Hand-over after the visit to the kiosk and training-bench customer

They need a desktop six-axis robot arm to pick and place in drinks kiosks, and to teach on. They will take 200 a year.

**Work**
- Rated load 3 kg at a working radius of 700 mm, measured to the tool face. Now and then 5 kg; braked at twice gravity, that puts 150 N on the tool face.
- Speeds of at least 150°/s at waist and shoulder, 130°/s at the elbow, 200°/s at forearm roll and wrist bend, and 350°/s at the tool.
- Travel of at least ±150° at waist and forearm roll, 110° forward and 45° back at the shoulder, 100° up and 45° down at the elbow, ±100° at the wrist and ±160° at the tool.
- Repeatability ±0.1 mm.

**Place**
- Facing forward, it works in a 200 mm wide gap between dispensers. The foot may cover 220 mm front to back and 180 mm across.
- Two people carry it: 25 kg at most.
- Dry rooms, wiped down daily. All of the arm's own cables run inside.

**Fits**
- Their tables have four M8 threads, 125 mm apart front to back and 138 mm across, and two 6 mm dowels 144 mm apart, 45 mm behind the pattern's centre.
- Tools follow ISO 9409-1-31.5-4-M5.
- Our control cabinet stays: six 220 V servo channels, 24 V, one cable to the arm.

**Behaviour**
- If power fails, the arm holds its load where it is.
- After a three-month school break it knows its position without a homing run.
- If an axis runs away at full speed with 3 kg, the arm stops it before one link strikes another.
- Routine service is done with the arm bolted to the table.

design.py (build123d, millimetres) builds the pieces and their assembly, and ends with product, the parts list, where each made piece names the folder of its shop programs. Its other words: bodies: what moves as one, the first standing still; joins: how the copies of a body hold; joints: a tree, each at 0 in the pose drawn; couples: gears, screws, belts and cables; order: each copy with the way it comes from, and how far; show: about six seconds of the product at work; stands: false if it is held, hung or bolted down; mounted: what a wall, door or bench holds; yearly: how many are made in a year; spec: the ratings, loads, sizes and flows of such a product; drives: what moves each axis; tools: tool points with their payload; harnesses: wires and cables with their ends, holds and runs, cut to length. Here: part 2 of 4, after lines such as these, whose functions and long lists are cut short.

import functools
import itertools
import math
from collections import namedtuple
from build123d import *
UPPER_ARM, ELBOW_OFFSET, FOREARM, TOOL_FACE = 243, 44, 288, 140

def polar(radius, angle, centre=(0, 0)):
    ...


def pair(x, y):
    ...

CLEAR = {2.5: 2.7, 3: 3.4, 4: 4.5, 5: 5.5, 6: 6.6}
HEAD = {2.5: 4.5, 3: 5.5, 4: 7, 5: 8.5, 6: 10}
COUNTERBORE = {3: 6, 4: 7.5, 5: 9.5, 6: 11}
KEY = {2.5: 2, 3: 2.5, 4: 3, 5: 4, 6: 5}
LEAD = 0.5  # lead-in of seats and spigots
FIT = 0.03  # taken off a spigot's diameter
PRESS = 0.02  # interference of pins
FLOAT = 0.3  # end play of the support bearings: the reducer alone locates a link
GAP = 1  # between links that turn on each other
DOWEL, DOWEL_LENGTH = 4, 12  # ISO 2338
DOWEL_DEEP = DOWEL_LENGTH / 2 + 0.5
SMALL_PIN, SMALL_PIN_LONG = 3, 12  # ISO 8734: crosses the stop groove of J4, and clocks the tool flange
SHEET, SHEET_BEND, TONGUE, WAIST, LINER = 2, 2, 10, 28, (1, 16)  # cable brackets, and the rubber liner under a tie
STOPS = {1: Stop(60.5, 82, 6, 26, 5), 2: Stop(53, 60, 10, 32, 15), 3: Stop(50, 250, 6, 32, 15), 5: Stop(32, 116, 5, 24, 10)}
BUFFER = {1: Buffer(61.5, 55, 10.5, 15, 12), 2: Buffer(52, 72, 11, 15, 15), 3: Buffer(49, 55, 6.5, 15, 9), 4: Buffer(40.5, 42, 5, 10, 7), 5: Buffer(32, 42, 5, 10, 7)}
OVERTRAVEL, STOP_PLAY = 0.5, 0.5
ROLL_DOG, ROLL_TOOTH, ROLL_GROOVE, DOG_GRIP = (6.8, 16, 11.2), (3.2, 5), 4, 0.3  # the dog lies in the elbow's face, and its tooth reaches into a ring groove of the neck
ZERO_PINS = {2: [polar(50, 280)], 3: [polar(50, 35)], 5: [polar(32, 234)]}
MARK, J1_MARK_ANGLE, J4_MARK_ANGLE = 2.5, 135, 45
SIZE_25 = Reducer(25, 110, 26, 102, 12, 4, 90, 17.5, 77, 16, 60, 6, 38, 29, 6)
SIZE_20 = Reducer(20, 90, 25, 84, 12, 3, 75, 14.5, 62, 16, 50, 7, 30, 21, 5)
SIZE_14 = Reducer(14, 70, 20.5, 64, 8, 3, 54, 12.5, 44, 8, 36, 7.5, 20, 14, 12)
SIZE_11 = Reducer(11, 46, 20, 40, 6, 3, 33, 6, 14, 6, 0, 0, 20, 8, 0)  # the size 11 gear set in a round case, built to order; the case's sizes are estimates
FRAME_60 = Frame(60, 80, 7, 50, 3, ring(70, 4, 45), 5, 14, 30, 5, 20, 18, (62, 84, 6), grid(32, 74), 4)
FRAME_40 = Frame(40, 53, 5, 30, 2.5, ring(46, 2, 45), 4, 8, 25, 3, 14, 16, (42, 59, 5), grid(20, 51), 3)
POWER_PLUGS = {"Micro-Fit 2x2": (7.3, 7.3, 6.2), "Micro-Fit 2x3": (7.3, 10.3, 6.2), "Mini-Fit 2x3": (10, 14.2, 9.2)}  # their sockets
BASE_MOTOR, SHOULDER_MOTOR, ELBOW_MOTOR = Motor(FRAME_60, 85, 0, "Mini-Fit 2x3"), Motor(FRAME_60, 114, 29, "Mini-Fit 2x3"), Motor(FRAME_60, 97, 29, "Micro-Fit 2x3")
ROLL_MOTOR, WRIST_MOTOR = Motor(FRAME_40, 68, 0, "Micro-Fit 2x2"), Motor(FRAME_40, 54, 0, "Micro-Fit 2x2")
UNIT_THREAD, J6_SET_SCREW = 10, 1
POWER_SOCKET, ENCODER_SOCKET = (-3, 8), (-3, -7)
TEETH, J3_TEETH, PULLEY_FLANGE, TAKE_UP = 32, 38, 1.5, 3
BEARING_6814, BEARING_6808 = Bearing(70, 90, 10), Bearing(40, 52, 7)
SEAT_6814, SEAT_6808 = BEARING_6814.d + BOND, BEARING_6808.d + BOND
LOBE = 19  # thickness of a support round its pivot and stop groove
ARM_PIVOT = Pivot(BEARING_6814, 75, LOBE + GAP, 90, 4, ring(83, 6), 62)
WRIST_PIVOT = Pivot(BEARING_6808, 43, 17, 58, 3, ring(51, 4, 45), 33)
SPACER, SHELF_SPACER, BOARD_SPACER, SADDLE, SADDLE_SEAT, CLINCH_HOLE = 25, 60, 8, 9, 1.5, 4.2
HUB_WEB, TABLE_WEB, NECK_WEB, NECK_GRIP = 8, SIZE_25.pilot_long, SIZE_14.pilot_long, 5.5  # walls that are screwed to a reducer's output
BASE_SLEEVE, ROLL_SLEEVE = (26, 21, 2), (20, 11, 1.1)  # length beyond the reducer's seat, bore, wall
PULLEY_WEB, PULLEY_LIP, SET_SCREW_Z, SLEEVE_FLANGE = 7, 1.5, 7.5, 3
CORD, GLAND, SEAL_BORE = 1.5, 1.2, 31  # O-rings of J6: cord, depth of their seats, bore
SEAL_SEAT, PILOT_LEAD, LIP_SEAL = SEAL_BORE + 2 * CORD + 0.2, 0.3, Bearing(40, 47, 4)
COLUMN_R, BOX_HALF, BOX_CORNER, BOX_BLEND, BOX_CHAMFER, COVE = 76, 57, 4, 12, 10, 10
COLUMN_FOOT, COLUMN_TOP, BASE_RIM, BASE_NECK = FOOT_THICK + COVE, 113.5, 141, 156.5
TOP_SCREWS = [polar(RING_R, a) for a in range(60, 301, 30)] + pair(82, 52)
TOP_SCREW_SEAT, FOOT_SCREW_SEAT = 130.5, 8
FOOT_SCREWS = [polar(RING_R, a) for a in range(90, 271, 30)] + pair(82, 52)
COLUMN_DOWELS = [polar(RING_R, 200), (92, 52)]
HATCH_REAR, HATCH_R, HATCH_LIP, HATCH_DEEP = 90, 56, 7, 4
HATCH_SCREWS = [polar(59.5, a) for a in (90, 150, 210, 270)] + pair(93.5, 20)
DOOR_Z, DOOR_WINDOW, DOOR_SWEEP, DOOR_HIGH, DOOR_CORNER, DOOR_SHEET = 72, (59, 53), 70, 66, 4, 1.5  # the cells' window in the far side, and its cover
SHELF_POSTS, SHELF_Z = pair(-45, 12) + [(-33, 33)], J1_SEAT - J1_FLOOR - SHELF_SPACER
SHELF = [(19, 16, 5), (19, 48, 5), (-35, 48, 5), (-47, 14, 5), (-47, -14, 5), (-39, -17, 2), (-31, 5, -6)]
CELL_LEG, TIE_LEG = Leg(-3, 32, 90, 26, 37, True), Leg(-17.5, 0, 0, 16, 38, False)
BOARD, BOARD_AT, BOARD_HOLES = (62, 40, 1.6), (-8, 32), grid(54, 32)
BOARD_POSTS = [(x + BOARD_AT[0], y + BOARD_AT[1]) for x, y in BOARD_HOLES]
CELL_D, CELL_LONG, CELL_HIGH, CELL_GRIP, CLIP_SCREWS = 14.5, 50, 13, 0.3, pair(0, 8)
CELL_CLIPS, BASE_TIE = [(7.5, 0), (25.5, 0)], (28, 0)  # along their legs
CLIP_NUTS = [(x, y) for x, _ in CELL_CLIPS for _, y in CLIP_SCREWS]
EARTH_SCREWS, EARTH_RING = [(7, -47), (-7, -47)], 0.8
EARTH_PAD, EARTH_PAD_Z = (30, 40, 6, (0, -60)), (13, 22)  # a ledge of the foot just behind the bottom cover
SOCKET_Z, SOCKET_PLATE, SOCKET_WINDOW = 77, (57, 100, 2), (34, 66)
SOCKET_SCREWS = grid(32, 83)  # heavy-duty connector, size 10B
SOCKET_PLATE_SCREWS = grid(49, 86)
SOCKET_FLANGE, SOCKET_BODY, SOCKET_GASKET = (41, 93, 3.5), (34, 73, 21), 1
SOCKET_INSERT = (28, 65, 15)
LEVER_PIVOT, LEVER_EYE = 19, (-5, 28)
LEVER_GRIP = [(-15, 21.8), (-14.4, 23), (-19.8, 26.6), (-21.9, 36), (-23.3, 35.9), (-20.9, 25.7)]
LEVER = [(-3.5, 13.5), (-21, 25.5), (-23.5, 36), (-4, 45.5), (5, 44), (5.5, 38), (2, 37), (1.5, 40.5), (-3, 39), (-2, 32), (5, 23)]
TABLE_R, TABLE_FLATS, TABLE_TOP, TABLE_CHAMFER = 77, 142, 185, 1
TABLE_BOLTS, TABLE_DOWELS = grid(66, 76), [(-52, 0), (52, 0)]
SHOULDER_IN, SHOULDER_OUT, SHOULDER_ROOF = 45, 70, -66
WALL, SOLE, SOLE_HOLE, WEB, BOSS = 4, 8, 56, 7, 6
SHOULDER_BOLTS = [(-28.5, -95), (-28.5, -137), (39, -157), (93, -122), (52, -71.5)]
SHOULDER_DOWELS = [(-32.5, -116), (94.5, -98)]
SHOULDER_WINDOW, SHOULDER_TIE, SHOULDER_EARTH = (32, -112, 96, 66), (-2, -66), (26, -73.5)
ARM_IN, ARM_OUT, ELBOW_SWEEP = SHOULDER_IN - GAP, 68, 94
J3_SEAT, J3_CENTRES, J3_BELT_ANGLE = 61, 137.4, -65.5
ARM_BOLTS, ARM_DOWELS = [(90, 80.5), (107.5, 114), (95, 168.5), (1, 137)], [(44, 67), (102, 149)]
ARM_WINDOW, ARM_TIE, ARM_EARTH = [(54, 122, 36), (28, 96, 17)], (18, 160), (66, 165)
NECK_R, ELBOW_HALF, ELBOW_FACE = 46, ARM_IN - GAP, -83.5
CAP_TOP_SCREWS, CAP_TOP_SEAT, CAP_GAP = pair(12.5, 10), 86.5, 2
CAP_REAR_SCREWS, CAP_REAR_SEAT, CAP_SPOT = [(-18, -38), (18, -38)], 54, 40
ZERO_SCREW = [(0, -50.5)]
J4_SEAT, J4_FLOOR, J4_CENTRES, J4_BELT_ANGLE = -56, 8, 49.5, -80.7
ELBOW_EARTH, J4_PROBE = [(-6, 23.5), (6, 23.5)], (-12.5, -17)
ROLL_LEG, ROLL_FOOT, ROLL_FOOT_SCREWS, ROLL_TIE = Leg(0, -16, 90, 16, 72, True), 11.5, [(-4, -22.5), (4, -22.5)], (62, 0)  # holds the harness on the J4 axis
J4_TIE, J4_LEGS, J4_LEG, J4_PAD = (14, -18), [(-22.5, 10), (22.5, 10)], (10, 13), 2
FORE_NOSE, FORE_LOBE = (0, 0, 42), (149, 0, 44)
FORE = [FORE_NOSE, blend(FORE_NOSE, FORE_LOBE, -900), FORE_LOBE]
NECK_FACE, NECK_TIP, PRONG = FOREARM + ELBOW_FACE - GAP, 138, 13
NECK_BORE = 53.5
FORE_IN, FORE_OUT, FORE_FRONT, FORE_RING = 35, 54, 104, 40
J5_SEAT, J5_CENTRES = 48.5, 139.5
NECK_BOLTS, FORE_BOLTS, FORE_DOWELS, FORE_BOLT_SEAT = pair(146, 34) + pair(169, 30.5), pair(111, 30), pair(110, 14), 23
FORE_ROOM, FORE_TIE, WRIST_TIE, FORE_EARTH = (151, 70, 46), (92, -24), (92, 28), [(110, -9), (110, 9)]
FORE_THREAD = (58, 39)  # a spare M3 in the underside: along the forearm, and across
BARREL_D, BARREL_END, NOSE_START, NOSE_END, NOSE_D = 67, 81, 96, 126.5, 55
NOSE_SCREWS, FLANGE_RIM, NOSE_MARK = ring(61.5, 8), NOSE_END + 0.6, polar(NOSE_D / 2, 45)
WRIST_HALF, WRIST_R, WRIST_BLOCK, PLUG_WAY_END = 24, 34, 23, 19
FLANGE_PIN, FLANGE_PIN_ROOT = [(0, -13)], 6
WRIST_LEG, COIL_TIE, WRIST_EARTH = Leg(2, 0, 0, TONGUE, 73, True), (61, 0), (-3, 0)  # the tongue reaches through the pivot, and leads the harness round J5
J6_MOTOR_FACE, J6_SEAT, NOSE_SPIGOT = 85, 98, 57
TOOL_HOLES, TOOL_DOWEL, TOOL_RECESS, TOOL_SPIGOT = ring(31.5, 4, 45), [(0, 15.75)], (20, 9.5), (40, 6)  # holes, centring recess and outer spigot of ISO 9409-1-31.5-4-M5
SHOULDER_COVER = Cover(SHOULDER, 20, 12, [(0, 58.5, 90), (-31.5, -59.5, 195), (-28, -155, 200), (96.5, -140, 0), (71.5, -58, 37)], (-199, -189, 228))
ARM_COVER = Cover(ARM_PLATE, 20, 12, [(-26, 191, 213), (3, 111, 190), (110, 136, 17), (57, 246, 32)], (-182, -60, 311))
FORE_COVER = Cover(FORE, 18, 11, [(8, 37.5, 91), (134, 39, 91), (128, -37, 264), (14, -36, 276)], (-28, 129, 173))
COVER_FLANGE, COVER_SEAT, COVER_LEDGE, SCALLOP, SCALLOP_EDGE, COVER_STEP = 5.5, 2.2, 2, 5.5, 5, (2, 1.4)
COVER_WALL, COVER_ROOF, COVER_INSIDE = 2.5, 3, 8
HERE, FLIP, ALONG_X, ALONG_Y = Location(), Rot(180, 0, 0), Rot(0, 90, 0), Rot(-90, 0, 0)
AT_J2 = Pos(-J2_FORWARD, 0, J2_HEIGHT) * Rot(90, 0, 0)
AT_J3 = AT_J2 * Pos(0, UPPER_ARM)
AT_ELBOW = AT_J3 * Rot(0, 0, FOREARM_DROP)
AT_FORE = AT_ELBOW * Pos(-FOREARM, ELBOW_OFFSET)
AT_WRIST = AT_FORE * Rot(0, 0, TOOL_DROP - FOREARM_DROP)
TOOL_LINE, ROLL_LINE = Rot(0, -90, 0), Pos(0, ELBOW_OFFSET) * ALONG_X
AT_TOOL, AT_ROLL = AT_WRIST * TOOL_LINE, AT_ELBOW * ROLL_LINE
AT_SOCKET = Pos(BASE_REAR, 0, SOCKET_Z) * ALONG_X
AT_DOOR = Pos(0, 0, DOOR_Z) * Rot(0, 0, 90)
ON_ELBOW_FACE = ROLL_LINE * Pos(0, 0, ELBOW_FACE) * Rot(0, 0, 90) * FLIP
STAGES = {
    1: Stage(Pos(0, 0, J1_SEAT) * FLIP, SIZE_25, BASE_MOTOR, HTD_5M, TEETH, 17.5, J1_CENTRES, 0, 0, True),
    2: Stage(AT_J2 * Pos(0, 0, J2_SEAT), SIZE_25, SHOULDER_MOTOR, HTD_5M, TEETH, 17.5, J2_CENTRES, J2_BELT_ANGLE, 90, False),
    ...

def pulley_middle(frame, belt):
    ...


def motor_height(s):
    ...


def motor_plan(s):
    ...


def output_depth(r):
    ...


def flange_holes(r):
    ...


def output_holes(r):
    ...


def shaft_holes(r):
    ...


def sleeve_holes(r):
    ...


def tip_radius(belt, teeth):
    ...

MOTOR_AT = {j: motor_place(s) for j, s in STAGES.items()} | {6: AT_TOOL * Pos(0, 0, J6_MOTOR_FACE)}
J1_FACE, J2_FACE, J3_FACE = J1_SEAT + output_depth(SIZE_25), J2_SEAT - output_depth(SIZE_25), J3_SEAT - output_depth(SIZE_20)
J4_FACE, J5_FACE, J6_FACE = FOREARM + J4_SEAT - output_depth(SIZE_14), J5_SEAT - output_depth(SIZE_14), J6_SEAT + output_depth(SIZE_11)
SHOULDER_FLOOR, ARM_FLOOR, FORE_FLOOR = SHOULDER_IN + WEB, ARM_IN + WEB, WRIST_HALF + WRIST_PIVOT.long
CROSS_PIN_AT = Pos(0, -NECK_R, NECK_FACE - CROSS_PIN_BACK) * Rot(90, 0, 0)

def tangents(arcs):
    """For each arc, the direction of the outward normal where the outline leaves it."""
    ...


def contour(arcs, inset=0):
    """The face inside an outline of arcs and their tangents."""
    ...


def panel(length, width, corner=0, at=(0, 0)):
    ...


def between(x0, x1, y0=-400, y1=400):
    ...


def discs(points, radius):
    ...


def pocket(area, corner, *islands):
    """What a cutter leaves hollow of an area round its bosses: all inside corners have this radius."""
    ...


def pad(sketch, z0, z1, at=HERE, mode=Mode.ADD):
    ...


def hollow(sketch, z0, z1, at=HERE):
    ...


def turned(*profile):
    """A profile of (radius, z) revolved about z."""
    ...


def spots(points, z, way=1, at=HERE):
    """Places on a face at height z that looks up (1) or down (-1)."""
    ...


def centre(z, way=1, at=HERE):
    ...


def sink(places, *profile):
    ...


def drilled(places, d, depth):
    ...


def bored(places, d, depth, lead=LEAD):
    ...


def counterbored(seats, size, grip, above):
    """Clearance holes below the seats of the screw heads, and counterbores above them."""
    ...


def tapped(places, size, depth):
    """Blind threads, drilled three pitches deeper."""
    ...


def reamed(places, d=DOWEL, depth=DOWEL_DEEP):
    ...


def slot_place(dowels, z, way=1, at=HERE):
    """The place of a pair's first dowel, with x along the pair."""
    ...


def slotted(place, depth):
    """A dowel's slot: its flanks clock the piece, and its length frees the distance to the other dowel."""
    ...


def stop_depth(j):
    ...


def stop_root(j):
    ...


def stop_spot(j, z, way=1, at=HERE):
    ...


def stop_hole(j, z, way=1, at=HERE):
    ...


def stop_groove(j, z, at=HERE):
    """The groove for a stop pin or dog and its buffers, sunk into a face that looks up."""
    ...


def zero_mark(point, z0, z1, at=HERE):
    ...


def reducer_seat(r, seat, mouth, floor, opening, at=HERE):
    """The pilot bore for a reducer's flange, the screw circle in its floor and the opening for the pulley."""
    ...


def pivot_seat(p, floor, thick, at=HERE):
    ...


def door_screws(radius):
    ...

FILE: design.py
# ================================================================ forearm
def make_forearm_neck():
    """Turned about z. Its two prongs are clamped between the halves of the forearm."""
    side = ALONG_X.inverse()
    with BuildPart() as piece:
        add(turned((0, NECK_TIP), (NECK_R - 1.5, NECK_TIP), (NECK_R, FORE_LOBE[0] + 2), (NECK_R, NECK_FACE - LEAD), (NECK_R - LEAD, NECK_FACE), (0, NECK_FACE)))
        drilled(centre(NECK_FACE), SIZE_14.out_d + 2, NECK_FACE - J4_FACE)
        bored(centre(J4_FACE), SIZE_14.pilot, NECK_WEB)
        drilled(centre(NECK_TIP, -1), NECK_BORE, J4_FACE - NECK_WEB - NECK_TIP)
        saddle = contour([(100, 0, FORE_LOBE[2]), FORE_LOBE], -FIT)
        hollow(saddle, PRONG, NECK_R + 1, side)
        hollow(saddle, -NECK_R - 1, -PRONG, side)
        counterbored(spots(output_holes(SIZE_14), J4_FACE - NECK_GRIP, -1), 3, NECK_GRIP, NECK_WEB - NECK_GRIP)  # all eight seats lie deeper than the saddles
        drilled(spots(sleeve_holes(SIZE_14), 0, 1, (AT_FORE * ALONG_X).inverse() * SLEEVE_AT[4]), 3, NECK_WEB)
        track, half = BUFFER[4].radius, ROLL_GROOVE / 2
        hollow(discs([(0, 0)], track + half) - discs([(0, 0)], track - half), NECK_FACE - ROLL_TOOTH[1] - STOP_PLAY, NECK_FACE)
        reamed([CROSS_PIN_AT], SMALL_PIN - PRESS, SMALL_PIN_LONG)
        zero_mark(polar(NECK_R, J4_MARK_ANGLE), NECK_FACE - MARK, NECK_FACE)
        tapped(spots(NECK_BOLTS, PRONG, 1, side) + spots(NECK_BOLTS, -PRONG, -1, side), 4, 11)
    return piece.part


def forearm_half(side):
    """What the two halves share: cheek, ring round the wrist pivot, and the seat on the neck."""
    def span(a, b):
        return sorted((side * a, side * b))
    pad(contour(FORE), *sorted((-PRONG, side * FORE_OUT)))
    hollow(between(-100, FORE_FRONT), *span(-PRONG, FORE_IN))
    pad(discs([(0, 0)], FORE_RING), *span(WRIST_HALF + GAP, FORE_IN))
    hollow(between(NECK_TIP - 0.1, 250), -PRONG, PRONG)
    hollow(between(180, 250, -21, 21), *span(0, 27))  # clears the screws of the neck


def under_forearm(x, z):
    """A place on the hollow underside, facing down."""
    cx, cy, r = FORE[1]
    return Pos(x, cy + math.sqrt(r ** 2 - (x - cx) ** 2) - 0.05, z) * Rot(90, 0, 0)


def make_forearm():
    plate = J5_SEAT + motor_height(STAGES[5])
    with BuildPart() as piece:
        forearm_half(1)
        hollow(panel(*FORE_ROOM[1:], 8.5, (FORE_ROOM[0], 0)), -PRONG, FORE_IN)
        hollow(pocket(contour(FORE, 3.5), 5.5, discs(FORE_COVER.screws, 4), discs([(0, 0)], 39)), plate, FORE_OUT)
        reducer_seat(SIZE_14, J5_SEAT, WRIST_HALF + GAP, FORE_OUT - J5_SEAT, 35)
        place = motor_plan(STAGES[5])
        hollow(panel(FRAME_40.side + 2 + TAKE_UP, FRAME_40.side + 2, 6.5), FORE_IN, plate, place)
        tapped(spots(FRAME_40.slots, plate, 1, place), 3, 8)
        counterbored(spots(NECK_BOLTS, FORE_BOLT_SEAT), 4, FORE_BOLT_SEAT - PRONG, FORE_OUT)
        tapped(spots(FORE_BOLTS, -PRONG, -1), 4, 12)
        reamed(spots(FORE_DOWELS, -PRONG, -1), DOWEL - PRESS)
        tapped(spots(FORE_COVER.screws, FORE_OUT) + [under_forearm(*FORE_THREAD)], 3, 7)
    return piece.part


def make_forearm_support():
    with BuildPart() as piece:
        forearm_half(-1)
        hollow(pocket(contour(FORE, 3.5), 5.5, discs(FORE_COVER.screws, 4)), -FORE_OUT, -FORE_FLOOR)
        hollow(panel(*FORE_ROOM[1:], 8.5, (FORE_ROOM[0], 0)), -FORE_FLOOR, -PRONG)
        pivot_seat(WRIST_PIVOT, FORE_FLOOR, FORE_FLOOR - WRIST_HALF)
        counterbored(spots(NECK_BOLTS + FORE_BOLTS, -FORE_BOLT_SEAT, -1), 4, FORE_BOLT_SEAT - PRONG, FORE_OUT)
        slotted(slot_place(FORE_DOWELS, -PRONG), DOWEL_DEEP)
        reamed(spots(FORE_DOWELS[1:], -PRONG))
        drilled(spots([FORE_TIE, WRIST_TIE], -FORE_IN), 3, FORE_FLOOR - FORE_IN)
        tapped(spots(FORE_EARTH, -FORE_FLOOR, -1), 4, 9)
        stop_groove(5, -WRIST_HALF - GAP)
        bored(spots(ZERO_PINS[5], -FORE_FLOOR, -1), DOWEL, FORE_FLOOR - WRIST_HALF - GAP, 0.3)
        tapped(spots(FORE_COVER.screws, -FORE_OUT, -1), 3, 7)
    return piece.part


# ================================================================ wrist
def make_wrist_barrel():
    web = J5_FACE - SIZE_14.pilot_long
    with BuildPart() as piece:
        pad(contour([(-BARREL_END, 0, WRIST_R), (0, 0, WRIST_R)]) & between(-WRIST_BLOCK, 50), -WRIST_HALF, WRIST_HALF)
        pad(discs([(0, 0)], BARREL_D / 2), WRIST_BLOCK, BARREL_END, TOOL_LINE)
        drilled(centre(WRIST_HALF, -1) + centre(-WRIST_HALF), 2 * (FORE_RING + GAP), 20)
        drilled(centre(WRIST_HALF), SIZE_14.out_d + 1, WRIST_HALF - J5_FACE)
        bored(centre(J5_FACE), SIZE_14.pilot, SIZE_14.pilot_long)
        drilled(spots(output_holes(SIZE_14), J5_FACE), CLEAR[3], SIZE_14.pilot_long)
        bored(centre(-WRIST_HALF, -1), SEAT_6808, BEARING_6808.wide)
        drilled(centre(-WRIST_HALF, -1), BEARING_6808.d - 2, WRIST_HALF + web)
        hollow(panel(FRAME_40.side + 2, FRAME_40.side + 2, 6.5), J6_MOTOR_FACE - WRIST_MOTOR.long - 1, BARREL_END, TOOL_LINE)
        hollow(panel(17, 30, 6.5, (-4.5, 0)), PLUG_WAY_END, BARREL_END, TOOL_LINE)  # way for the motor's plugs
        bored(centre(BARREL_END, 1, TOOL_LINE), NOSE_SPIGOT, 2.5, 0.3)
        tapped(spots(NOSE_SCREWS, BARREL_END, 1, TOOL_LINE), 2.5, 6.5)
        stop_hole(5, -WRIST_HALF, -1)
        reamed(spots(ZERO_PINS[5], -WRIST_HALF, -1))
    return piece.part


def make_output_housing():
    spigot, back = (NOSE_SPIGOT - FIT) / 2, BARREL_END - 2
    with BuildPart() as piece:
        add(turned((0, back), (spigot - 0.3, back), (spigot, back + 0.3), (spigot, BARREL_END), (BARREL_D / 2, BARREL_END), (BARREL_D / 2, NOSE_START),
                   (NOSE_D / 2, NOSE_START), (NOSE_D / 2, NOSE_END - 0.3), (NOSE_D / 2 - 0.3, NOSE_END), (0, NOSE_END)))
        drilled(centre(back, -1), FRAME_40.corner + 1, J6_MOTOR_FACE - back)
        bored(centre(J6_MOTOR_FACE + GLAND, -1), FRAME_40.pilot, J6_SEAT - J6_MOTOR_FACE, PILOT_LEAD)
        bored(centre(NOSE_END), LIP_SEAL.d, LIP_SEAL.wide)
        bored(centre(NOSE_END - LIP_SEAL.wide), SIZE_11.d, NOSE_END - LIP_SEAL.wide - J6_SEAT, 0.3)
        drilled(centre(J6_SEAT) + centre(J6_MOTOR_FACE, -1), SEAL_SEAT, GLAND)  # seats of the two O-rings that keep the grease in
        drilled(spots(NOSE_SCREWS, NOSE_START), CLEAR[2.5], NOSE_START - BARREL_END)
        drilled(spots(flange_holes(SIZE_11), J6_SEAT), 3, J6_SEAT - J6_MOTOR_FACE)
        tapped(spots(FRAME_40.holes, J6_MOTOR_FACE, -1), 4, 8.2)
        zero_mark(NOSE_MARK, NOSE_END - MARK, NOSE_END)
    return piece.part


def make_tool_flange():
    back, rim, land = J6_FACE - 2, FLANGE_RIM, LIP_SEAL.bore / 2
    spigot, step = (TOOL_SPIGOT[0] - FIT) / 2, TOOL_FACE - TOOL_SPIGOT[1]
    with BuildPart() as piece:
        add(turned((0, back), (land - LEAD, back), (land, back + 1), (land, rim), (NOSE_D / 2, rim), (NOSE_D / 2, step - LEAD), (NOSE_D / 2 - LEAD, step),
                   (spigot, step), (spigot, TOOL_FACE - LEAD), (spigot - LEAD, TOOL_FACE), (0, TOOL_FACE)))
        bored(centre(back, -1), SIZE_11.out_d, J6_FACE - back)
        bored(centre(TOOL_FACE), *TOOL_RECESS)
        drilled(spots(output_holes(SIZE_11), J6_FACE, -1), CLEAR[3], 8)
        tapped(spots(TOOL_HOLES, TOOL_FACE), 5, 8)
        reamed(spots(TOOL_DOWEL, TOOL_FACE), 5, 7)
        reamed(spots(FLANGE_PIN, J6_FACE, -1), SMALL_PIN - PRESS, FLANGE_PIN_ROOT)
        zero_mark(NOSE_MARK, rim, rim + MARK)
    return piece.part


# ================================================================ covers
def scallops(screws):
    """The flared notches round a cover's screws."""
    notch = contour([(0, 0, SCALLOP), (16, -17, 1), (16, 17, 1)])
    return Sketch() + [Pos(x, y) * Rot(0, 0, way) * notch for x, y, way in screws]


def eased(arcs, least):
    """The outline with its tight corners opened to a radius that the rim can turn."""
    ways, out = tangents(arcs), []
    for k, (x, y, r) in enumerate(arcs):
        half = (ways[k] - ways[k - 1]) % 360 / 2
        out.append((*polar((r - least) / math.cos(math.radians(half)), ways[k - 1] + half, (x, y)), least) if 0 < r < least else (x, y, r))
    return out


@functools.cache
def cover(link):
    c = {"shoulder": SHOULDER_COVER, "arm": ARM_COVER, "forearm": FORE_COVER}[link]
    dome = eased(c.outline, COVER_LEDGE + c.rim + 1)
    with BuildPart() as room:
        pad(pocket(contour(dome, COVER_LEDGE + COVER_WALL), COVER_INSIDE + 0.5, discs(c.screws, SCALLOP + COVER_WALL + 0.5)), 0, c.deep - COVER_ROOF)
        fillet(room.faces().sort_by(Axis.Z)[-1].edges(), COVER_INSIDE)
    with BuildPart() as piece:
        pad(contour(dome, COVER_LEDGE), 0, c.deep)
        fillet(piece.faces().sort_by(Axis.Z)[-1].edges(), c.rim)
        hollow(scallops(c.screws), 0, c.deep)
        lips = [e for e in piece.edges() if (e @ 0.5).Z > 1 and is_sharp(piece.part, e)]
        fillet(lips, SCALLOP_EDGE)
        pad(contour(c.outline), 0, COVER_FLANGE)
        wide, deep = COVER_STEP
        sink([Pos(*c.line[:2], c.deep) * Rot(0, 0, 180)], (c.line[2] + 1.5 * wide, deep), (c.line[2] - wide / 2, -deep), (0, -deep))
        add(room.part, mode=Mode.SUBTRACT)
        counterbored(spots(c.screws, COVER_SEAT), 3, COVER_SEAT, COVER_FLANGE)
    return piece.part


def is_sharp(part, edge):
    faces = [f for f in part.faces() if any(edge.is_same(e) for e in f.edges())]
    return len(faces) == 2 and faces[0].normal_at(edge @ 0.5).dot(faces[1].normal_at(edge @ 0.5)) < 0.995


def far_cover(link):
    with BuildPart() as piece:
        add(cover(link))
        mirror(about=Plane.XY, mode=Mode.REPLACE)
    return piece.part


def make_shoulder_cover():
    return cover("shoulder")


def make_arm_cover():
    return cover("arm")


def make_forearm_cover():
    return cover("forearm")


def make_far_shoulder_cover():
    return far_cover("shoulder")


def make_far_arm_cover():
    return far_cover("arm")


def make_far_forearm_cover():
    return far_cover("forearm")


# ================================================================ made drive parts
def pivot(p):
    journal, pilot, shoulder, tip = (p.bearing.bore - 0.01) / 2, (p.pilot - FIT) / 2, p.long - FLOAT, p.long + p.bearing.wide
    with BuildPart() as piece:
        add(turned((p.bore / 2 + 2, -p.thick), (p.flange / 2, -p.thick), (p.flange / 2, 0), (pilot, 0), (pilot, shoulder - LEAD), (pilot - LEAD, shoulder), (journal, shoulder),
                   (journal, tip - LEAD), (journal - LEAD, tip), (p.bore / 2 + 1.5, tip), (p.bore / 2, tip - 1.5), (p.bore / 2, 2 - p.thick)))
        drilled(spots(p.screws, 0), CLEAR[3], p.thick)
    return piece.part


def make_arm_pivot():
    return pivot(ARM_PIVOT)


def make_wrist_pivot():
    return pivot(WRIST_PIVOT)


def motor_plate(frame):
    thick = frame.plate[2]
    with BuildPart() as piece:
        with BuildSketch():
            RectangleRounded(*frame.plate[:2], 7)
            with Locations(*frame.slots):
                SlotCenterToCenter(TAKE_UP, CLEAR[frame.slot_screw], mode=Mode.SUBTRACT)
        extrude(amount=thick)
        bored(centre(0, -1), frame.pilot, thick)
        drilled(spots(frame.holes, thick), frame.screw, thick)
    return piece.part


def make_motor_plate():
    return motor_plate(FRAME_60)


def make_wrist_motor_plate():
    return motor_plate(FRAME_40)


def groove_arcs(belt, teeth):
    """The groove that lies on the x axis: tip, root, tip."""
    outside = tip_radius(belt, teeth)
    root = (outside - belt.deep + belt.root, 0, -belt.root)
    beside = polar(belt.root + belt.tip, 90 + belt.flank, root)
    along = root[0] * math.cos(math.radians(belt.flank))
    x, y = polar(math.sqrt(along ** 2 + (outside - belt.tip) ** 2 - math.hypot(*beside) ** 2) - along, belt.flank, beside)
    return [(x, -y, belt.tip), root, (x, y, belt.tip)]


@functools.cache
def toothed(belt, teeth):
    one = [*groove_arcs(belt, teeth), (0, 0, tip_radius(belt, teeth))]
    return contour([(*polar(math.hypot(x, y), math.degrees(math.atan2(y, x)) + 360 * k / teeth), r) for k in range(teeth) for x, y, r in one])


def set_screw_places(radius, z, angles=(0, 90)):
    return [Rot(0, 0, a) * Pos(radius, 0, z) * ALONG_X for a in angles]


def input_pulley(s):
    """Sits on the end of a reducer's hollow shaft, and is screwed to its face."""
    r, low, top = s.reducer, s.high - s.belt.face / 2, s.high + s.belt.face / 2
    with BuildPart() as piece:
        pad(discs([(0, 0)], r.shaft / 2 + 3), r.stub - 3, low)
        pad(toothed(s.belt, s.teeth), low, top)
        drilled(centre(top), r.bore - 2 * PULLEY_LIP, top)
        bored(centre(r.stub - 3, -1), r.shaft, 3)
        bored(centre(top), (r.shaft + r.bore) / 2 + 6.5, top - r.stub - PULLEY_WEB)
        drilled(spots(shaft_holes(r), r.stub, -1), 3.2, PULLEY_WEB)
    return piece.part


def make_large_pulley():
    return input_pulley(STAGES[2])


def make_elbow_pulley():
    return input_pulley(STAGES[3])


def make_small_pulley():
    s = STAGES[5]
    r, tip, low, top = s.reducer, tip_radius(s.belt, s.teeth), s.high - s.belt.face / 2, s.high + s.belt.face / 2
    with BuildPart() as piece:
        pad(discs([(0, 0)], tip), 2, low)
        pad(toothed(s.belt, s.teeth), low, top)
        drilled(centre(top), r.bore, top)
        bored(centre(2, -1), r.shaft, r.stub - 2)
        drilled(set_screw_places(tip, SET_SCREW_Z), 3, 6)
    return piece.part


def sleeve(r, beyond, bore, wall):
    """Keeps the harness off the fast hollow shaft. The harness runs loose through it and out of its flared mouth."""
    outside, end, tip = bore / 2 + wall, -output_depth(r) - r.pilot_long - beyond, (r.out_circle + COUNTERBORE[r.screw] + 3) / 2
    with BuildPart() as piece:
        add(turned((bore / 2 + 0.4, end), (outside - 0.3, end), (outside, end + 0.3), (outside, 0), (tip, 0), (tip, SLEEVE_FLANGE),
                   (bore / 2 + 2.2, SLEEVE_FLANGE), (bore / 2 + 0.7, SLEEVE_FLANGE - 1), (bore / 2, 0), (bore / 2, end + 1)))
        drilled(spots(output_holes(r), SLEEVE_FLANGE), COUNTERBORE[r.screw], SLEEVE_FLANGE)
        drilled(spots(sleeve_holes(r), SLEEVE_FLANGE), CLEAR[3], SLEEVE_FLANGE)
    return piece.part


def make_base_sleeve():
    return sleeve(SIZE_25, *BASE_SLEEVE)


def make_roll_sleeve():
    return sleeve(SIZE_14, *ROLL_SLEEVE)


def leg_root(leg):
    """Where a leg's bend begins: x toward the bend, z the way that it turns."""
    return Pos(leg.x, leg.y) * Rot(0, 0, leg.heading) * (HERE if leg.up else Pos(0, 0, SHEET) * FLIP)


def leg_face(leg):
    """The outer face of a leg, from the end of its bend along x, with the sheet above z = 0."""
    return leg_root(leg) * Pos(SHEET_BEND + SHEET, 0, SHEET_BEND + SHEET) * Rot(0, -90, 0)


def leg_plan(leg):
    """A leg has holes for clinch nuts; the one in the wrist also has a waist for a cable tie."""
    length = leg.long - SHEET_BEND - SHEET
    plan = between(0, length / 2, -leg.wide / 2, leg.wide / 2) + panel(length, leg.wide, 2, (length / 2, 0))
    if leg is WRIST_LEG:
        plan -= discs(pair(WAIST, leg.wide / 2 + 1.3), 2.5)
    return plan - discs({CELL_LEG: CLIP_NUTS, TIE_LEG: [BASE_TIE], ROLL_LEG: [ROLL_TIE], WRIST_LEG: [COIL_TIE]}[leg], CLINCH_HOLE / 2)


def bracket(plan, *legs):
    """A sheet with legs bent square."""
    outer = SHEET_BEND + SHEET
    with BuildPart() as piece:
        pad(plan, 0, SHEET)
        for leg in legs:
            with BuildSketch(leg_root(leg) * Plane.XZ.location):
                with Locations((0, outer)):
                    Circle(outer)
                    Circle(SHEET_BEND, mode=Mode.SUBTRACT)
                    Rectangle(outer, outer, align=(Align.MIN, Align.MAX), mode=Mode.INTERSECT)
            extrude(amount=leg.wide / 2, both=True)
            pad(leg_plan(leg), 0, SHEET, leg_face(leg))
    return piece.part


def relieved(plan, leg):
    """The plan with a leg's blank and the reliefs beside its bend cut out."""
    at = Pos(leg.x, leg.y) * Rot(0, 0, leg.heading)
    return plan - at * panel(60, leg.wide + 5, 1, (28, 0)) + at * between(-4, 0, -leg.wide / 2, leg.wide / 2)


def shelf_plan():
    plan = relieved(contour(SHELF), CELL_LEG) + between(SHELF_POSTS[0][0], TIE_LEG.x, -TIE_LEG.wide / 2, TIE_LEG.wide / 2)
    return plan - discs(SHELF_POSTS, CLEAR[4] / 2) - discs(BOARD_POSTS, CLINCH_HOLE / 2)


def wrist_bracket_plan():
    plan = relieved(between(-10, 6) & discs([(0, 0)], BEARING_6808.d / 2 - 1.2), WRIST_LEG)
    return plan - [panel(3.2, 10, 1.5, at) for at in pair(0, SIZE_14.out_circle / 2 + 3.4)]


def elbow_bracket_plan():
    plan = panel(ROLL_LEG.wide, 2 * ROLL_FOOT, 2, ROLL_LEG[:2]) & between(-50, 50, y1=ROLL_LEG.y)
    return plan - discs(ROLL_FOOT_SCREWS, CLEAR[3] / 2)


def make_base_shelf():
    return bracket(shelf_plan(), CELL_LEG, TIE_LEG)


def make_elbow_cable_bracket():
    return bracket(elbow_bracket_plan(), ROLL_LEG)


def make_wrist_cable_bracket():
    return bracket(wrist_bracket_plan() - discs([WRIST_EARTH], earth_size("wrist") / 2), WRIST_LEG)


def make_battery_board():
    with BuildPart() as piece:
        pad(panel(*BOARD[:2]), 0, BOARD[2])
        drilled(spots(BOARD_HOLES, 0, -1), 3.2, BOARD[2])
    return piece.part


# ================================================================ bought parts
# But for the J6 reducer, their mounting faces have the sizes of their series; teeth, rollers, windings and seals inside them are left out
def spline_radius(r):
    return r.size * 1.27

def reducer_housing(r):
    """Flange, outer ring of the crossed-roller bearing, and the hat-shaped flexspline."""
    hub, out, flex, race, cup = r.shaft / 2 + 0.02, r.out_d / 2 + 0.03, spline_radius(r), -(r.thick + 8) / 2, 6 - output_depth(r)
    with BuildPart() as piece:
        add(turned((hub, 0), ((r.d - FIT) / 2 - 0.3, 0), ((r.d - FIT) / 2, -0.3), ((r.d - FIT) / 2, -r.thick), (out, -r.thick), (out, race - 2), (out + 2, race), (out, race + 2),
                   (out, -7), (flex + 0.6, -7), (flex + 0.6, cup), (flex, cup), (flex, -7), (hub, -7)))
        drilled(spots(flange_holes(r), 0), CLEAR[r.screw], r.thick)
    return piece.part


def reducer_output(r):
    """Circular spline and inner ring of the crossed-roller bearing."""
    hub, out, teeth, race, face = r.shaft / 2 + 0.02, r.out_d / 2, spline_radius(r) + 0.7, -(r.thick + 8) / 2, -output_depth(r)
    pilot, end = (r.pilot - FIT) / 2, face - r.pilot_long
    with BuildPart() as piece:
        add(turned((teeth, -8), (out, -8), (out, race + 2), (out + 2, race), (out, race - 2), (out, face), (pilot, face), (pilot, end + 0.3), (pilot - 0.3, end),
                   (hub, end), (hub, face + 5), (teeth, face + 5)))
        drilled(spots(output_holes(r), face, -1), r.screw, UNIT_THREAD)
    return piece.part


def wave_generator(r):
    """The hollow input shaft with its cam and flexible bearing."""
    inner, outer, cam, low = r.bore / 2, r.shaft / 2 - 0.005, spline_radius(r) - 0.05, 7 - output_depth(r)
    end = 0.5 - output_depth(r) - r.pilot_long
    with BuildPart() as piece:
        add(turned((inner, r.stub), (outer, r.stub), (outer, low + 8), (cam, low + 8), (cam, low), (outer, low), (outer, end), (inner, end)))
        if r is SIZE_14:
            with Locations(*set_screw_places(r.shaft / 2, SET_SCREW_Z)):
                Box(5, 8, 1, mode=Mode.SUBTRACT)
        else:
            drilled(spots(shaft_holes(r), r.stub), 3, UNIT_THREAD)
    return piece.part


def tool_reducer_housing():
    r = SIZE_11
    teeth, out, rim = spline_radius(r) + 0.6, r.out_d / 2 + 0.02, (r.d - FIT) / 2
    with BuildPart() as piece:
        add(turned((teeth, 0), (rim - 0.3, 0), (rim, 0.3), (rim, r.thick), (out, r.thick), (out, 18), (out + 1, 17), (out, 16), (out, 12), (teeth, 12)))
        drilled(spots(flange_holes(r), r.thick), CLEAR[r.screw], r.thick)
    return piece.part


def tool_reducer_output():
    r = SIZE_11
    flex, out, face = spline_radius(r), (r.out_d - FIT) / 2, output_depth(r)
    with BuildPart() as piece:
        add(turned((0, 14), (flex, 14), (flex, 1), (flex + 0.5, 1), (flex + 0.5, 14), (out, 14), (out, 16), (out + 1, 17), (out, 18), (out, face - 0.3), (out - 0.3, face), (0, face)))
        drilled(spots(output_holes(r), face), r.screw, UNIT_THREAD)
        bored(spots(FLANGE_PIN, face), SMALL_PIN, SMALL_PIN_LONG - FLANGE_PIN_ROOT + 0.5, 0.3)
    return piece.part


def lip_seal():
    lip, rim, wide = LIP_SEAL.bore / 2 - 0.2, LIP_SEAL.d / 2 + 0.05, LIP_SEAL.wide
    return turned((rim - 1, 0), (rim, 0), (rim, wide), (lip + 1.2, wide), (lip, 1.4), (lip + 1, 0.8), (lip + 2, wide - 1), (rim - 1, wide - 1))


def key_top(frame):
    return frame.shaft / 2 + 0.4 * frame.key


def keyed_bore(frame, z0, z1, screw_z, outside):
    """Bore, keyway to ISO 773 and the thread for a set screw over the key."""
    hollow(discs([(0, 0)], frame.shaft / 2) + between(0, key_top(frame) + 0.2, -frame.key / 2, frame.key / 2), z0, z1)
    drilled(set_screw_places(outside + 1, screw_z, [0]), frame.slot_screw, outside + 1 - key_top(frame))


def tool_wave_generator():
    hub, cam = SIZE_11.shaft / 2, spline_radius(SIZE_11) - 0.05
    with BuildPart() as piece:
        add(turned((0, -6), (hub, -6), (hub, 4), (cam, 4), (cam, 10), (0, 10)))
        keyed_bore(FRAME_40, -6, 10, J6_SET_SCREW, hub)
    return piece.part


def motor_section(frame):
    return panel(frame.side, frame.side) & discs([(0, 0)], frame.corner / 2)


def motor_block(frame, z0, z1):
    """A length of the motor's body, fluted for the flange screws."""
    pad(motor_section(frame) - discs(frame.holes, HEAD[frame.screw] / 2 + 1.5), z0, z1)
    drilled(centre(z1), frame.shaft + 0.04, z1 - z0)


def motor_stator(m):
    frame, back = m.frame, m.frame.encoder + m.brake - m.long
    with BuildPart() as piece:
        pad(motor_section(frame) - discs(frame.holes, CLEAR[frame.screw] / 2), -frame.flange, 0)
        pad(discs([(0, 0)], (frame.pilot - FIT) / 2), 0, frame.pilot_long)
        motor_block(frame, back, -frame.flange)
        drilled(centre(frame.pilot_long), frame.shaft + 0.04, frame.pilot_long + frame.flange)
        drilled(centre(-frame.flange - 2), frame.side / 2 + 1, -back - frame.flange - 7)
    return piece.part


def motor_brake(m):
    with BuildPart() as piece:
        motor_block(m.frame, m.frame.encoder - m.long, m.frame.encoder + m.brake - m.long)
    return piece.part


def motor_sockets(m):
    """The mouths of the power and encoder sockets: in the back, or in the side where the back faces the floor."""
    if m is BASE_MOTOR:
        return [Pos(-m.frame.side / 2, -1.5 * y, m.frame.encoder / 2 - m.long) * Rot(0, -90, 0) for _, y in (POWER_SOCKET, ENCODER_SOCKET)]
    return spots([POWER_SOCKET, ENCODER_SOCKET], -m.long, -1)


def motor_encoder(m):
    frame, (power, signal) = m.frame, motor_sockets(m)
    with BuildPart() as piece:
        motor_block(frame, -m.long, frame.encoder - m.long)
        pad(discs([(0, 0)], frame.shaft), -m.long, frame.encoder - m.long - 7)
        wide, long, deep = POWER_PLUGS[m.plug]
        hollow(panel(wide, long), -deep, 0, power)
        hollow(panel(4.6, 10.4), -3.2, 0, signal)
    return piece.part


def motor_rotor(m):
    frame = m.frame
    shaft, drum, front, back, tail = frame.shaft / 2 - 0.005, frame.side / 4, -frame.flange - 2.05, frame.encoder + m.brake - m.long + 5.05, frame.encoder - m.long - 6
    with BuildPart() as piece:
        add(turned((0, tail), (shaft, tail), (shaft, back), (drum, back), (drum, front), (shaft, front), (shaft, frame.shaft_long - LEAD), (shaft - LEAD, frame.shaft_long), (0, frame.shaft_long)))
        with BuildSketch(Plane.YZ):
            with Locations((0, frame.shaft_long - 1 - frame.key_long / 2)):
                SlotOverall(frame.key_long, frame.key - 0.01, rotation=90)
        extrude(amount=key_top(frame))
    return piece.part


def motor_pulley(frame, belt):
    tip, half = tip_radius(belt, TEETH), belt.face / 2
    with BuildPart() as piece:
        pad(toothed(belt, TEETH), -half, half)
        pad(discs([(0, 0)], tip + 2.5), half, half + PULLEY_FLANGE)
        pad(discs([(0, 0)], tip + 2.5), -half - PULLEY_FLANGE, -half)
        keyed_bore(frame, -half - PULLEY_FLANGE, half + PULLEY_FLANGE, 0, tip)
    return piece.part


def timing_belt(s):
    """The teeth are drawn on the two free spans."""
    belt, wheels = s.belt, [(0, 0, tip_radius(s.belt, s.teeth)), (s.centres, 0, tip_radius(s.belt, TEETH))]
    teeth = []
    for way in tangents(wheels):
        a, b = (Vector(polar(wheel[2], way, wheel)) for wheel in wheels)
        teeth += [tuple(a + (b - a).normalized() * belt.pitch * (k + 0.5)) for k in range(2, round((b - a).length / belt.pitch) - 2)]
    with BuildPart() as piece:
        pad(contour(wheels, -belt.back) - (contour(wheels) - discs(teeth, 0.3 * belt.pitch)), -belt.wide / 2, belt.wide / 2)
    return piece.part


def belt_name(s):
    length = 2 * s.centres + s.belt.pitch * (s.teeth + TEETH) / 2
    return f"timing belt HTD {length:.0f}-{s.belt.pitch}M-{s.belt.wide}"


def bearing_ring(b, outer):
    split, middle = b.bore / 2 + (b.d - b.bore) / 6 + (0.02 if outer else 0), b.wide / 2
    side, ball = b.d / 2 if outer else b.bore / 2, (b.d - b.bore) / 8
    return turned((side, 0), (split, 0), (split, middle - ball), (split + ball, middle), (split, middle + ball), (split, b.wide), (side, b.wide))


def connector_housing():
    with BuildPart() as piece:
        pad(panel(*SOCKET_FLANGE[:2], 4), SOCKET_GASKET, SOCKET_FLANGE[2])
        pad(panel(*SOCKET_BODY[:2], 2), SOCKET_GASKET, SOCKET_BODY[2])
        for way in (1, -1):
            pad(discs([(0, -way * LEVER_PIVOT)], 1.9), SOCKET_BODY[1] / 2, SOCKET_BODY[1] / 2 + 2.1, Rot(-90 * way, 0, 0))
            pad(discs([(0, -way * LEVER_PIVOT)], 3.7), SOCKET_BODY[1] / 2 + 2.1, SOCKET_BODY[1] / 2 + 3.5, Rot(-90 * way, 0, 0))
        hollow(panel(*SOCKET_INSERT[:2], 1), 0, SOCKET_BODY[2])
        drilled(spots(SOCKET_SCREWS, 0, -1), CLEAR[4], SOCKET_FLANGE[2])
    return piece.part


def connector_gasket():
    with BuildPart() as piece:
        pad(panel(*SOCKET_FLANGE[:2], 4) - panel(*SOCKET_WINDOW, 4.5), 0, 1.2 * SOCKET_GASKET)
        drilled(spots(SOCKET_SCREWS, 0, -1), CLEAR[4], 2 * SOCKET_GASKET)
    return piece.part


def connector_insert():
    with BuildPart() as piece:
        pad(panel(*SOCKET_INSERT[:2], 1), SOCKET_BODY[2] - SOCKET_INSERT[2], SOCKET_BODY[2])
        with Locations((0, 0, SOCKET_BODY[2])), GridLocations(4.8, 4, 5, 15):
            Hole(1.2, 6)
    return piece.part


def connector_lever():
    inner, thick = SOCKET_BODY[1] / 2 + 0.5, 1.5
    with BuildPart() as piece:
        with BuildSketch(Plane.XZ.offset(inner), Plane.XZ.offset(-inner - thick)):
            Polygon(*LEVER[::-1], align=None)
            with Locations((0, LEVER_PIVOT)):
                Circle(6.7)
                Circle(2, mode=Mode.SUBTRACT)
            with Locations(LEVER_EYE):
                Circle(2, mode=Mode.SUBTRACT)
        extrude(amount=thick, dir=(0, -1, 0))
        with BuildSketch(Plane.XZ):
            Polygon(*LEVER_GRIP, align=None)
        extrude(amount=inner + thick / 2, both=True)
    return piece.part


def screw(kind):
    """ISO 4762 unless the name says otherwise; the origin lies under the head."""
    form, size, length = kind
    under = 0.2 * size if form in ("Washer screw", "Lock screw") else 0
    with BuildPart() as piece:
        add(turned((0, -length), (0.38 * size, -length), (size / 2, 0.12 * size - length), (size / 2, 0), (0, 0)))
        if form == "Set screw":
            top, key = 0, size / 2
        elif form == "Button screw":
            top, key = 0.55 * size, KEY[size] - 0.5
            add(turned((0, 0), (0.95 * size, 0), (0.95 * size, 0.08 * size), (0.75 * size, 0.35 * size), (0.42 * size, top), (0, top)))
        else:
            top, key = under + size, KEY[size]
            add(turned((0, 0), (HEAD[size] / 2, 0), (HEAD[size] / 2, top - size / 10), (HEAD[size] / 2 - size / 10, top), (0, top)))
            if form == "Washer screw":
                pad(discs([(0, 0)], size + 0.5), 0, under)
        with BuildSketch(Plane.XY.offset(top)):
            RegularPolygon(key / 2, 6, major_radius=False)
        extrude(amount=-0.4 * size if form == "Button screw" else -0.55 * size, mode=Mode.SUBTRACT)
    return piece.part


def dowel(kind):
    _, d, length = kind
    return turned((0, 0), (0.4 * d, 0), (d / 2, d / 10), (d / 2, length - d / 10), (0.4 * d, length), (0, length))


def hex_spacer(length):
    with BuildPart() as piece:
        with BuildSketch():
            RegularPolygon(4, 6, major_radius=False)
        extrude(amount=length)
        pad(discs([(0, 0)], 2), -8, 0)
        drilled(centre(length), 4, UNIT_THREAD)
    return piece.part


def tie_mount():
    with BuildPart() as piece:
        pad(panel(10, 16, 1.5), 0, SADDLE)
        hollow(panel(6.5, 20), SADDLE_SEAT + 3, SADDLE - 1.5)
        counterbored(centre(SADDLE_SEAT), 3, SADDLE_SEAT, SADDLE)
    return piece.part


def cell_clip():
    """A cradle along y: two sprung jaws, and a wall at each end that stays under the cell's leads."""
    with BuildPart() as piece:
        with BuildSketch(Plane.XZ):
            Rectangle(9, CELL_HIGH, align=(Align.CENTER, Align.MIN))
            with Locations((0, CELL_HIGH)):
                Circle(CELL_D / 2 + 1.2)
                Circle((CELL_D - CELL_GRIP) / 2, mode=Mode.SUBTRACT)
                Rectangle(CELL_D - 1.2, CELL_D, align=(Align.CENTER, Align.MIN), mode=Mode.SUBTRACT)
        extrude(amount=4.5, both=True)
        pad(panel(9, CELL_LONG + 3.4), 0, 2)
        for end in pair(0, CELL_LONG / 2 + 0.95):
            pad(panel(9, 1.5, at=end), 0, CELL_HIGH - 3)
        drilled(spots(CLIP_SCREWS, 2), CLEAR[3], 2)
    return piece.part


def tongue_liner():
    wall, length = LINER
    with BuildPart() as piece:
        pad(panel(SHEET + 2 * wall, TONGUE + 2 * wall, wall) - panel(SHEET - 0.1, TONGUE - 0.1), -length / 2, length / 2)
    return piece.part


# ================================================================ fastenings
LINKS = ["base", "shoulder", "upper arm", "elbow", "forearm", "wrist", "flange"]
AT_SHELF, AT_BOARD, AT_J6 = Pos(0, 0, SHELF_Z - SHEET), Pos(*BOARD_AT, SHELF_Z - BOARD_SPACER) * FLIP, AT_TOOL * Pos(0, 0, J6_SEAT)
ON_CELL_LEG, ON_TIE_LEG = AT_SHELF * leg_face(CELL_LEG), AT_SHELF * leg_face(TIE_LEG)
CLIP_AT = spots(CELL_CLIPS, 0, -1, ON_CELL_LEG)
AT_CONNECTOR = AT_SOCKET * Pos(0, 0, SOCKET_PLATE[2])
OUTPUT_AT = {1: STAGES[1].seat, 2: STAGES[2].seat, 3: AT_ELBOW * Pos(0, 0, J3_SEAT), 4: STAGES[4].seat, 5: AT_WRIST * Pos(0, 0, J5_SEAT)}
PULLEY_AT = {j: MOTOR_AT[j] * Pos(0, 0, pulley_middle(s.motor.frame, s.belt)) for j, s in STAGES.items()}
SLEEVE_AT = {j: OUTPUT_AT[j] * Pos(0, 0, -output_depth(STAGES[j].reducer) - STAGES[j].reducer.pilot_long) * FLIP for j in (1, 4)}
PIVOT_AT = {2: AT_J2 * Pos(0, 0, -SHOULDER_IN - LOBE), 3: AT_J3 * Pos(0, 0, -ARM_IN - LOBE), 5: AT_FORE * Pos(0, 0, -FORE_FLOOR)}
PIVOTS = {2: ARM_PIVOT, 3: ARM_PIVOT, 5: WRIST_PIVOT}
AT_ROLL_DOG = AT_ELBOW * ON_ELBOW_FACE * Pos(0, 0, -stop_depth(4))
ELBOW_BRACKET_AT = STAGES[4].seat * Pos(0, 0, motor_height(STAGES[4]))
WRIST_BRACKET_AT = AT_WRIST * Pos(0, 0, J5_FACE - SIZE_14.pilot_long) * Rot(0, 0, 90) * FLIP
ON_ROLL_LEG, ON_WRIST_LEG = ELBOW_BRACKET_AT * leg_face(ROLL_LEG), WRIST_BRACKET_AT * leg_face(WRIST_LEG)
# The tie mounts, with x along the harness, and the earth screws: the link that carries each, and its place.
TIE_AT = {"shoulder": ("shoulder", AT_J2 * Pos(*SHOULDER_TIE, -SHOULDER_IN - LOBE) * Rot(0, 0, 90) * FLIP),
          "arm": ("upper arm", AT_J2 * Pos(*ARM_TIE, -ARM_IN - LOBE) * Rot(0, 0, 105) * FLIP),
          "forearm": ("forearm", AT_FORE * Pos(*FORE_TIE, -FORE_FLOOR) * Rot(0, 0, 180) * FLIP),
          "elbow": ("elbow", ELBOW_BRACKET_AT * Pos(*J4_TIE) * Rot(0, 0, 180)),
          "loop": ("forearm", AT_FORE * Pos(*WRIST_TIE, -FORE_FLOOR) * Rot(0, 0, 180) * FLIP),
          "base": ("base", ON_TIE_LEG * Pos(*BASE_TIE) * Rot(0, 0, 180) * FLIP),
          "roll": ("elbow", ON_ROLL_LEG * Pos(*ROLL_TIE) * Rot(0, 0, 180) * FLIP),
          "coil": ("wrist", ON_WRIST_LEG * Pos(*COIL_TIE) * Rot(0, 0, -90) * FLIP)}
EARTH_AT = {"frame": ("base", Pos(*EARTH_SCREWS[0], EARTH_PAD_Z[0]) * Rot(0, 0, 25) * FLIP),
            "base": ("base", Pos(*EARTH_SCREWS[1], EARTH_PAD_Z[0]) * Rot(0, 0, 115) * FLIP),
            "shoulder": ("shoulder", AT_J2 * Pos(*SHOULDER_EARTH, -SHOULDER_FLOOR) * Rot(0, 0, 35) * FLIP),
            "arm": ("upper arm", AT_J2 * Pos(*ARM_EARTH, -ARM_FLOOR) * Rot(0, 0, 100) * FLIP),
            "elbow": ("elbow", STAGES[4].seat * Pos(*ELBOW_EARTH[0], J4_FLOOR) * Rot(0, 0, 195)),
            "roll": ("elbow", STAGES[4].seat * Pos(*ELBOW_EARTH[1], J4_FLOOR) * Rot(0, 0, -15)),
            "forearm": ("forearm", AT_FORE * Pos(*FORE_EARTH[0], -FORE_FLOOR) * Rot(0, 0, 180) * FLIP),
            "loop": ("forearm", AT_FORE * Pos(*FORE_EARTH[1], -FORE_FLOOR) * Rot(0, 0, 15) * FLIP),
            "wrist": ("wrist", WRIST_BRACKET_AT * Pos(*WRIST_EARTH, SHEET) * Rot(0, 0, 125))}
SIDES = {2: (AT_J2, SHOULDER_OUT, SHOULDER_COVER), 3: (AT_J2, ARM_OUT, ARM_COVER), 5: (AT_FORE, FORE_OUT, FORE_COVER)}


def buffer_places(j, at, start=0, end=0):
    """The two buffers on the floor of a groove; the first lies on its back."""
    return [at * Rot(0, 0, start) * Pos(0, 0, BUFFER[j].thick) * FLIP, at * Rot(0, 0, end)]


def earth_size(name):
    return 3 if name == "wrist" else 4


def cap(size, length):
    return "Screw", size, length


# Each set of screws or pins: the body that it moves with, its kind, and its places.
# Cap screws are of class 12.9. All but those of covers and board, and those with serrated washers, go in with medium threadlocker
SCREWS = {
    "foot": ("base", cap(5, 30), spots(FOOT_SCREWS, FOOT_SCREW_SEAT, -1)),
    "base top": ("base", cap(4, 25), spots(TOP_SCREWS, TOP_SCREW_SEAT)),
    "bottom cover": ("base", ("Button screw", 3, 8), spots(HATCH_SCREWS, HATCH_DEEP - SHEET, -1)),
    "socket plate": ("base", ("Button screw", 3, 8), spots(SOCKET_PLATE_SCREWS, 0, 1, AT_CONNECTOR)),
    "connector": ("base", ("Button screw", 4, 12), spots(SOCKET_SCREWS, SOCKET_FLANGE[2], 1, AT_CONNECTOR)),
    "battery cover": ("base", ("Button screw", 3, 8), [AT_DOOR * place for place in door_screws(COLUMN_R + DOOR_SHEET)]),
    "shelf": ("base", ("Washer screw", 4, 8), spots(SHELF_POSTS, 0, -1, AT_SHELF)),
    "board": ("base", cap(3, 6), spots(BOARD_HOLES, BOARD[2], 1, AT_BOARD)),
    "cell clips": ("base", ("Button screw", 3, 8), spots(CLIP_NUTS, -2, -1, ON_CELL_LEG)),
    "J1 output": ("shoulder", cap(4, 14), spots(output_holes(SIZE_25), J1_FACE + TABLE_WEB)),
    "shoulder": ("shoulder", cap(6, 20), spots(TABLE_BOLTS, TABLE_TOP + SOLE)),
    "J2 output": ("upper arm", cap(4, 16), spots(output_holes(SIZE_25), J2_FACE - HUB_WEB, -1, AT_J2)),
    "J2 support": ("shoulder", cap(5, 16), spots(SHOULDER_BOLTS, -SHOULDER_FLOOR, -1, AT_J2)),
    "J3 output": ("elbow", cap(3, 10), spots(output_holes(SIZE_20), J3_FACE - 4, -1, AT_ELBOW)),
    "J3 support": ("upper arm", cap(5, 16), spots(ARM_BOLTS, -ARM_FLOOR, -1, AT_J2)),
    "J4 output": ("forearm", cap(3, 14), spots(output_holes(SIZE_14), J4_FACE - NECK_GRIP, -1, AT_FORE * ALONG_X)),
    "J4 plate": ("elbow", ("Washer screw", 4, 35), spots(J4_LEGS, motor_height(STAGES[4]) + J4_PAD, 1, STAGES[4].seat)),
    "elbow bracket": ("elbow", cap(3, 8), spots(ROLL_FOOT_SCREWS, SHEET, 1, ELBOW_BRACKET_AT)),
    "J4 zero": ("elbow", cap(3, 6), spots(ZERO_SCREW, ELBOW_FACE, -1, AT_ROLL)),
    "cap top": ("elbow", cap(3, 12), spots(CAP_TOP_SCREWS, CAP_TOP_SEAT, 1, AT_ELBOW * ALONG_Y)),
    "cap rear": ("elbow", cap(3, 20), spots(CAP_REAR_SCREWS, CAP_REAR_SEAT, 1, AT_ELBOW * ALONG_X)),
    "forearm": ("forearm", cap(4, 20), spots(NECK_BOLTS, FORE_BOLT_SEAT, 1, AT_FORE)),
    "J5 output": ("wrist", cap(3, 16), spots([p for p in output_holes(SIZE_14) if abs(p[0]) > 1], 0, 1, WRIST_BRACKET_AT)),
    "wrist bracket": ("wrist", cap(3, 16), spots(pair(0, SIZE_14.out_circle / 2), SHEET, 1, WRIST_BRACKET_AT)),
    "J5 support": ("forearm", cap(4, 20), spots(NECK_BOLTS + FORE_BOLTS, -FORE_BOLT_SEAT, -1, AT_FORE)),
    "J6 motor": ("wrist", ("Lock screw", 4, 12), spots(FRAME_40.holes, -FRAME_40.flange, -1, MOTOR_AT[6])),
    "J6 key": ("J6 motor", ("Set screw", 3, 5), [AT_J6 * p for p in set_screw_places(key_top(FRAME_40) + 5, J6_SET_SCREW, [0])]),
    "J6 flange": ("wrist", cap(3, 25), spots(flange_holes(SIZE_11), SIZE_11.thick, 1, AT_J6)),
    "output housing": ("wrist", ("Lock screw", 2.5, 20), spots(NOSE_SCREWS, NOSE_START, 1, AT_TOOL)),
    "J6 output": ("flange", cap(3, 12), spots(output_holes(SIZE_11), TOOL_FACE - TOOL_RECESS[1], 1, AT_TOOL)),
}
for j, s in STAGES.items():
    r, frame, link, large = s.reducer, s.motor.frame, LINKS[j - 1], s.motor.frame is FRAME_60
    grub = ("Set screw", 4, 12) if large else ("Set screw", 3, 5)
    SCREWS[f"J{j} flange"] = (link, cap(r.screw, {25: 35, 20: 30, 14: 25}[r.size]), spots(flange_holes(r), -r.thick, -1, s.seat))
    SCREWS[f"J{j} motor"] = (link, cap(frame.screw, frame.flange + 5), spots(frame.holes, -frame.flange, -1, MOTOR_AT[j]))
    SCREWS[f"J{j} key"] = (f"J{j} motor", grub, [PULLEY_AT[j] * p for p in set_screw_places(key_top(frame) + grub[2], 0, [0])])
    SCREWS[f"J{j} pulley"] = ((f"J{j} input", cap(3, 12), spots(shaft_holes(r), r.stub + PULLEY_WEB, 1, s.seat)) if large else
                              (f"J{j} input", grub, [s.seat * p for p in set_screw_places(r.shaft / 2 - 0.5 + grub[2], SET_SCREW_Z)]))
    SCREWS.setdefault(f"J{j} plate", (link, ("Washer screw", frame.slot_screw, 14 if large else 12),
                                      spots(frame.slots, 0, -1, MOTOR_AT[j]) if s.facing else spots(frame.slots, frame.plate[2], 1, MOTOR_AT[j])))
for j, at in SLEEVE_AT.items():
    SCREWS[f"J{j} sleeve"] = (LINKS[j], ("Button screw", 3, 8), spots(sleeve_holes(STAGES[j].reducer), SLEEVE_FLANGE, 1, at))
for name, (link, at) in TIE_AT.items():
    SCREWS[f"{name} tie"] = (link, cap(3, 6), centre(SADDLE_SEAT, 1, at))
for name, (link, at) in EARTH_AT.items():
    SCREWS[f"{name} earth"] = (link, ("Washer screw", earth_size(name), 8), centre(EARTH_RING, 1, at))
for j, (at, out, lid) in SIDES.items():
    SCREWS[f"J{j} pivot"] = (LINKS[j - 1], cap(3, 10), spots(PIVOTS[j].screws, -PIVOTS[j].thick, -1, PIVOT_AT[j]))
    SCREWS[f"J{j} cover"] = (LINKS[j - 1], cap(3, 8), spots(lid.screws, out + COVER_SEAT, 1, at))
    SCREWS[f"J{j} far cover"] = (LINKS[j - 1], cap(3, 8), spots(lid.screws, -out - COVER_SEAT, -1, at))

PIN, HARD_PIN, HALF_PIN = ("Dowel", DOWEL, DOWEL_LENGTH), ("Hardened pin", SMALL_PIN, SMALL_PIN_LONG), DOWEL_LENGTH / 2
STOP_PIN = {j: (name, STOPS[j].pin, STOPS[j].long) for j, name in zip(STOPS, ["Stop pin", "Shoulder stop pin", "Elbow stop pin", "Wrist stop pin"])}
PINS = {PIN, HARD_PIN, *STOP_PIN.values()}
SCREWS |= {
    "foot dowels": ("base", PIN, spots(COLUMN_DOWELS, COLUMN_FOOT - HALF_PIN)),
    "column dowels": ("base", PIN, spots(COLUMN_DOWELS, COLUMN_TOP - HALF_PIN)),
    "table dowels": ("shoulder", PIN, spots(TABLE_DOWELS, TABLE_TOP - HALF_PIN)),
    "J2 dowels": ("shoulder", PIN, spots(SHOULDER_DOWELS, HALF_PIN - SHOULDER_IN, -1, AT_J2)),
    "J3 dowels": ("upper arm", PIN, spots(ARM_DOWELS, HALF_PIN - ARM_IN, -1, AT_J2)),
    "J5 dowels": ("forearm", PIN, spots(FORE_DOWELS, HALF_PIN - PRONG, -1, AT_FORE)),
    "J1 stop": ("base", STOP_PIN[1], stop_spot(1, BASE_NECK - stop_root(1))),
    "J2 stop": ("upper arm", STOP_PIN[2], stop_spot(2, stop_root(2) - ARM_IN, -1, AT_J2)),
    "J3 stop": ("elbow", STOP_PIN[3], stop_spot(3, stop_root(3) - ELBOW_HALF, -1, AT_ELBOW)),
    "J5 stop": ("wrist", STOP_PIN[5], stop_spot(5, stop_root(5) - WRIST_HALF, -1, AT_WRIST)),
    "cross pin": ("forearm", HARD_PIN, centre(-SMALL_PIN_LONG, 1, AT_FORE * ALONG_X * CROSS_PIN_AT)),
    "flange pin": ("flange", HARD_PIN, spots(FLANGE_PIN, J6_FACE + FLANGE_PIN_ROOT, -1, AT_TOOL)),
}


def title(kind):
    return kind[0] if kind in PINS else f"{kind[0]} M{kind[1]}x{kind[2]}"


def fasteners(*kind):
    shape = dowel(kind) if kind in PINS else screw(kind)
    return [place * shape for _, other, places in SCREWS.values() if other == kind for place in places]


def named(label):
    """The copies of one set of screws."""
    _, kind, places = SCREWS[label]
    before = sum(len(SCREWS[k][2]) for k in list(SCREWS)[:list(SCREWS).index(label)] if SCREWS[k][1] == kind)
    return [f"{title(kind)}-{before + k + 1}" for k in range(len(places))]


def copies(shape, *places):
    return [place * shape for place in places]


if __name__ == "__main__":
    seat = {j: s.seat for j, s in STAGES.items()}
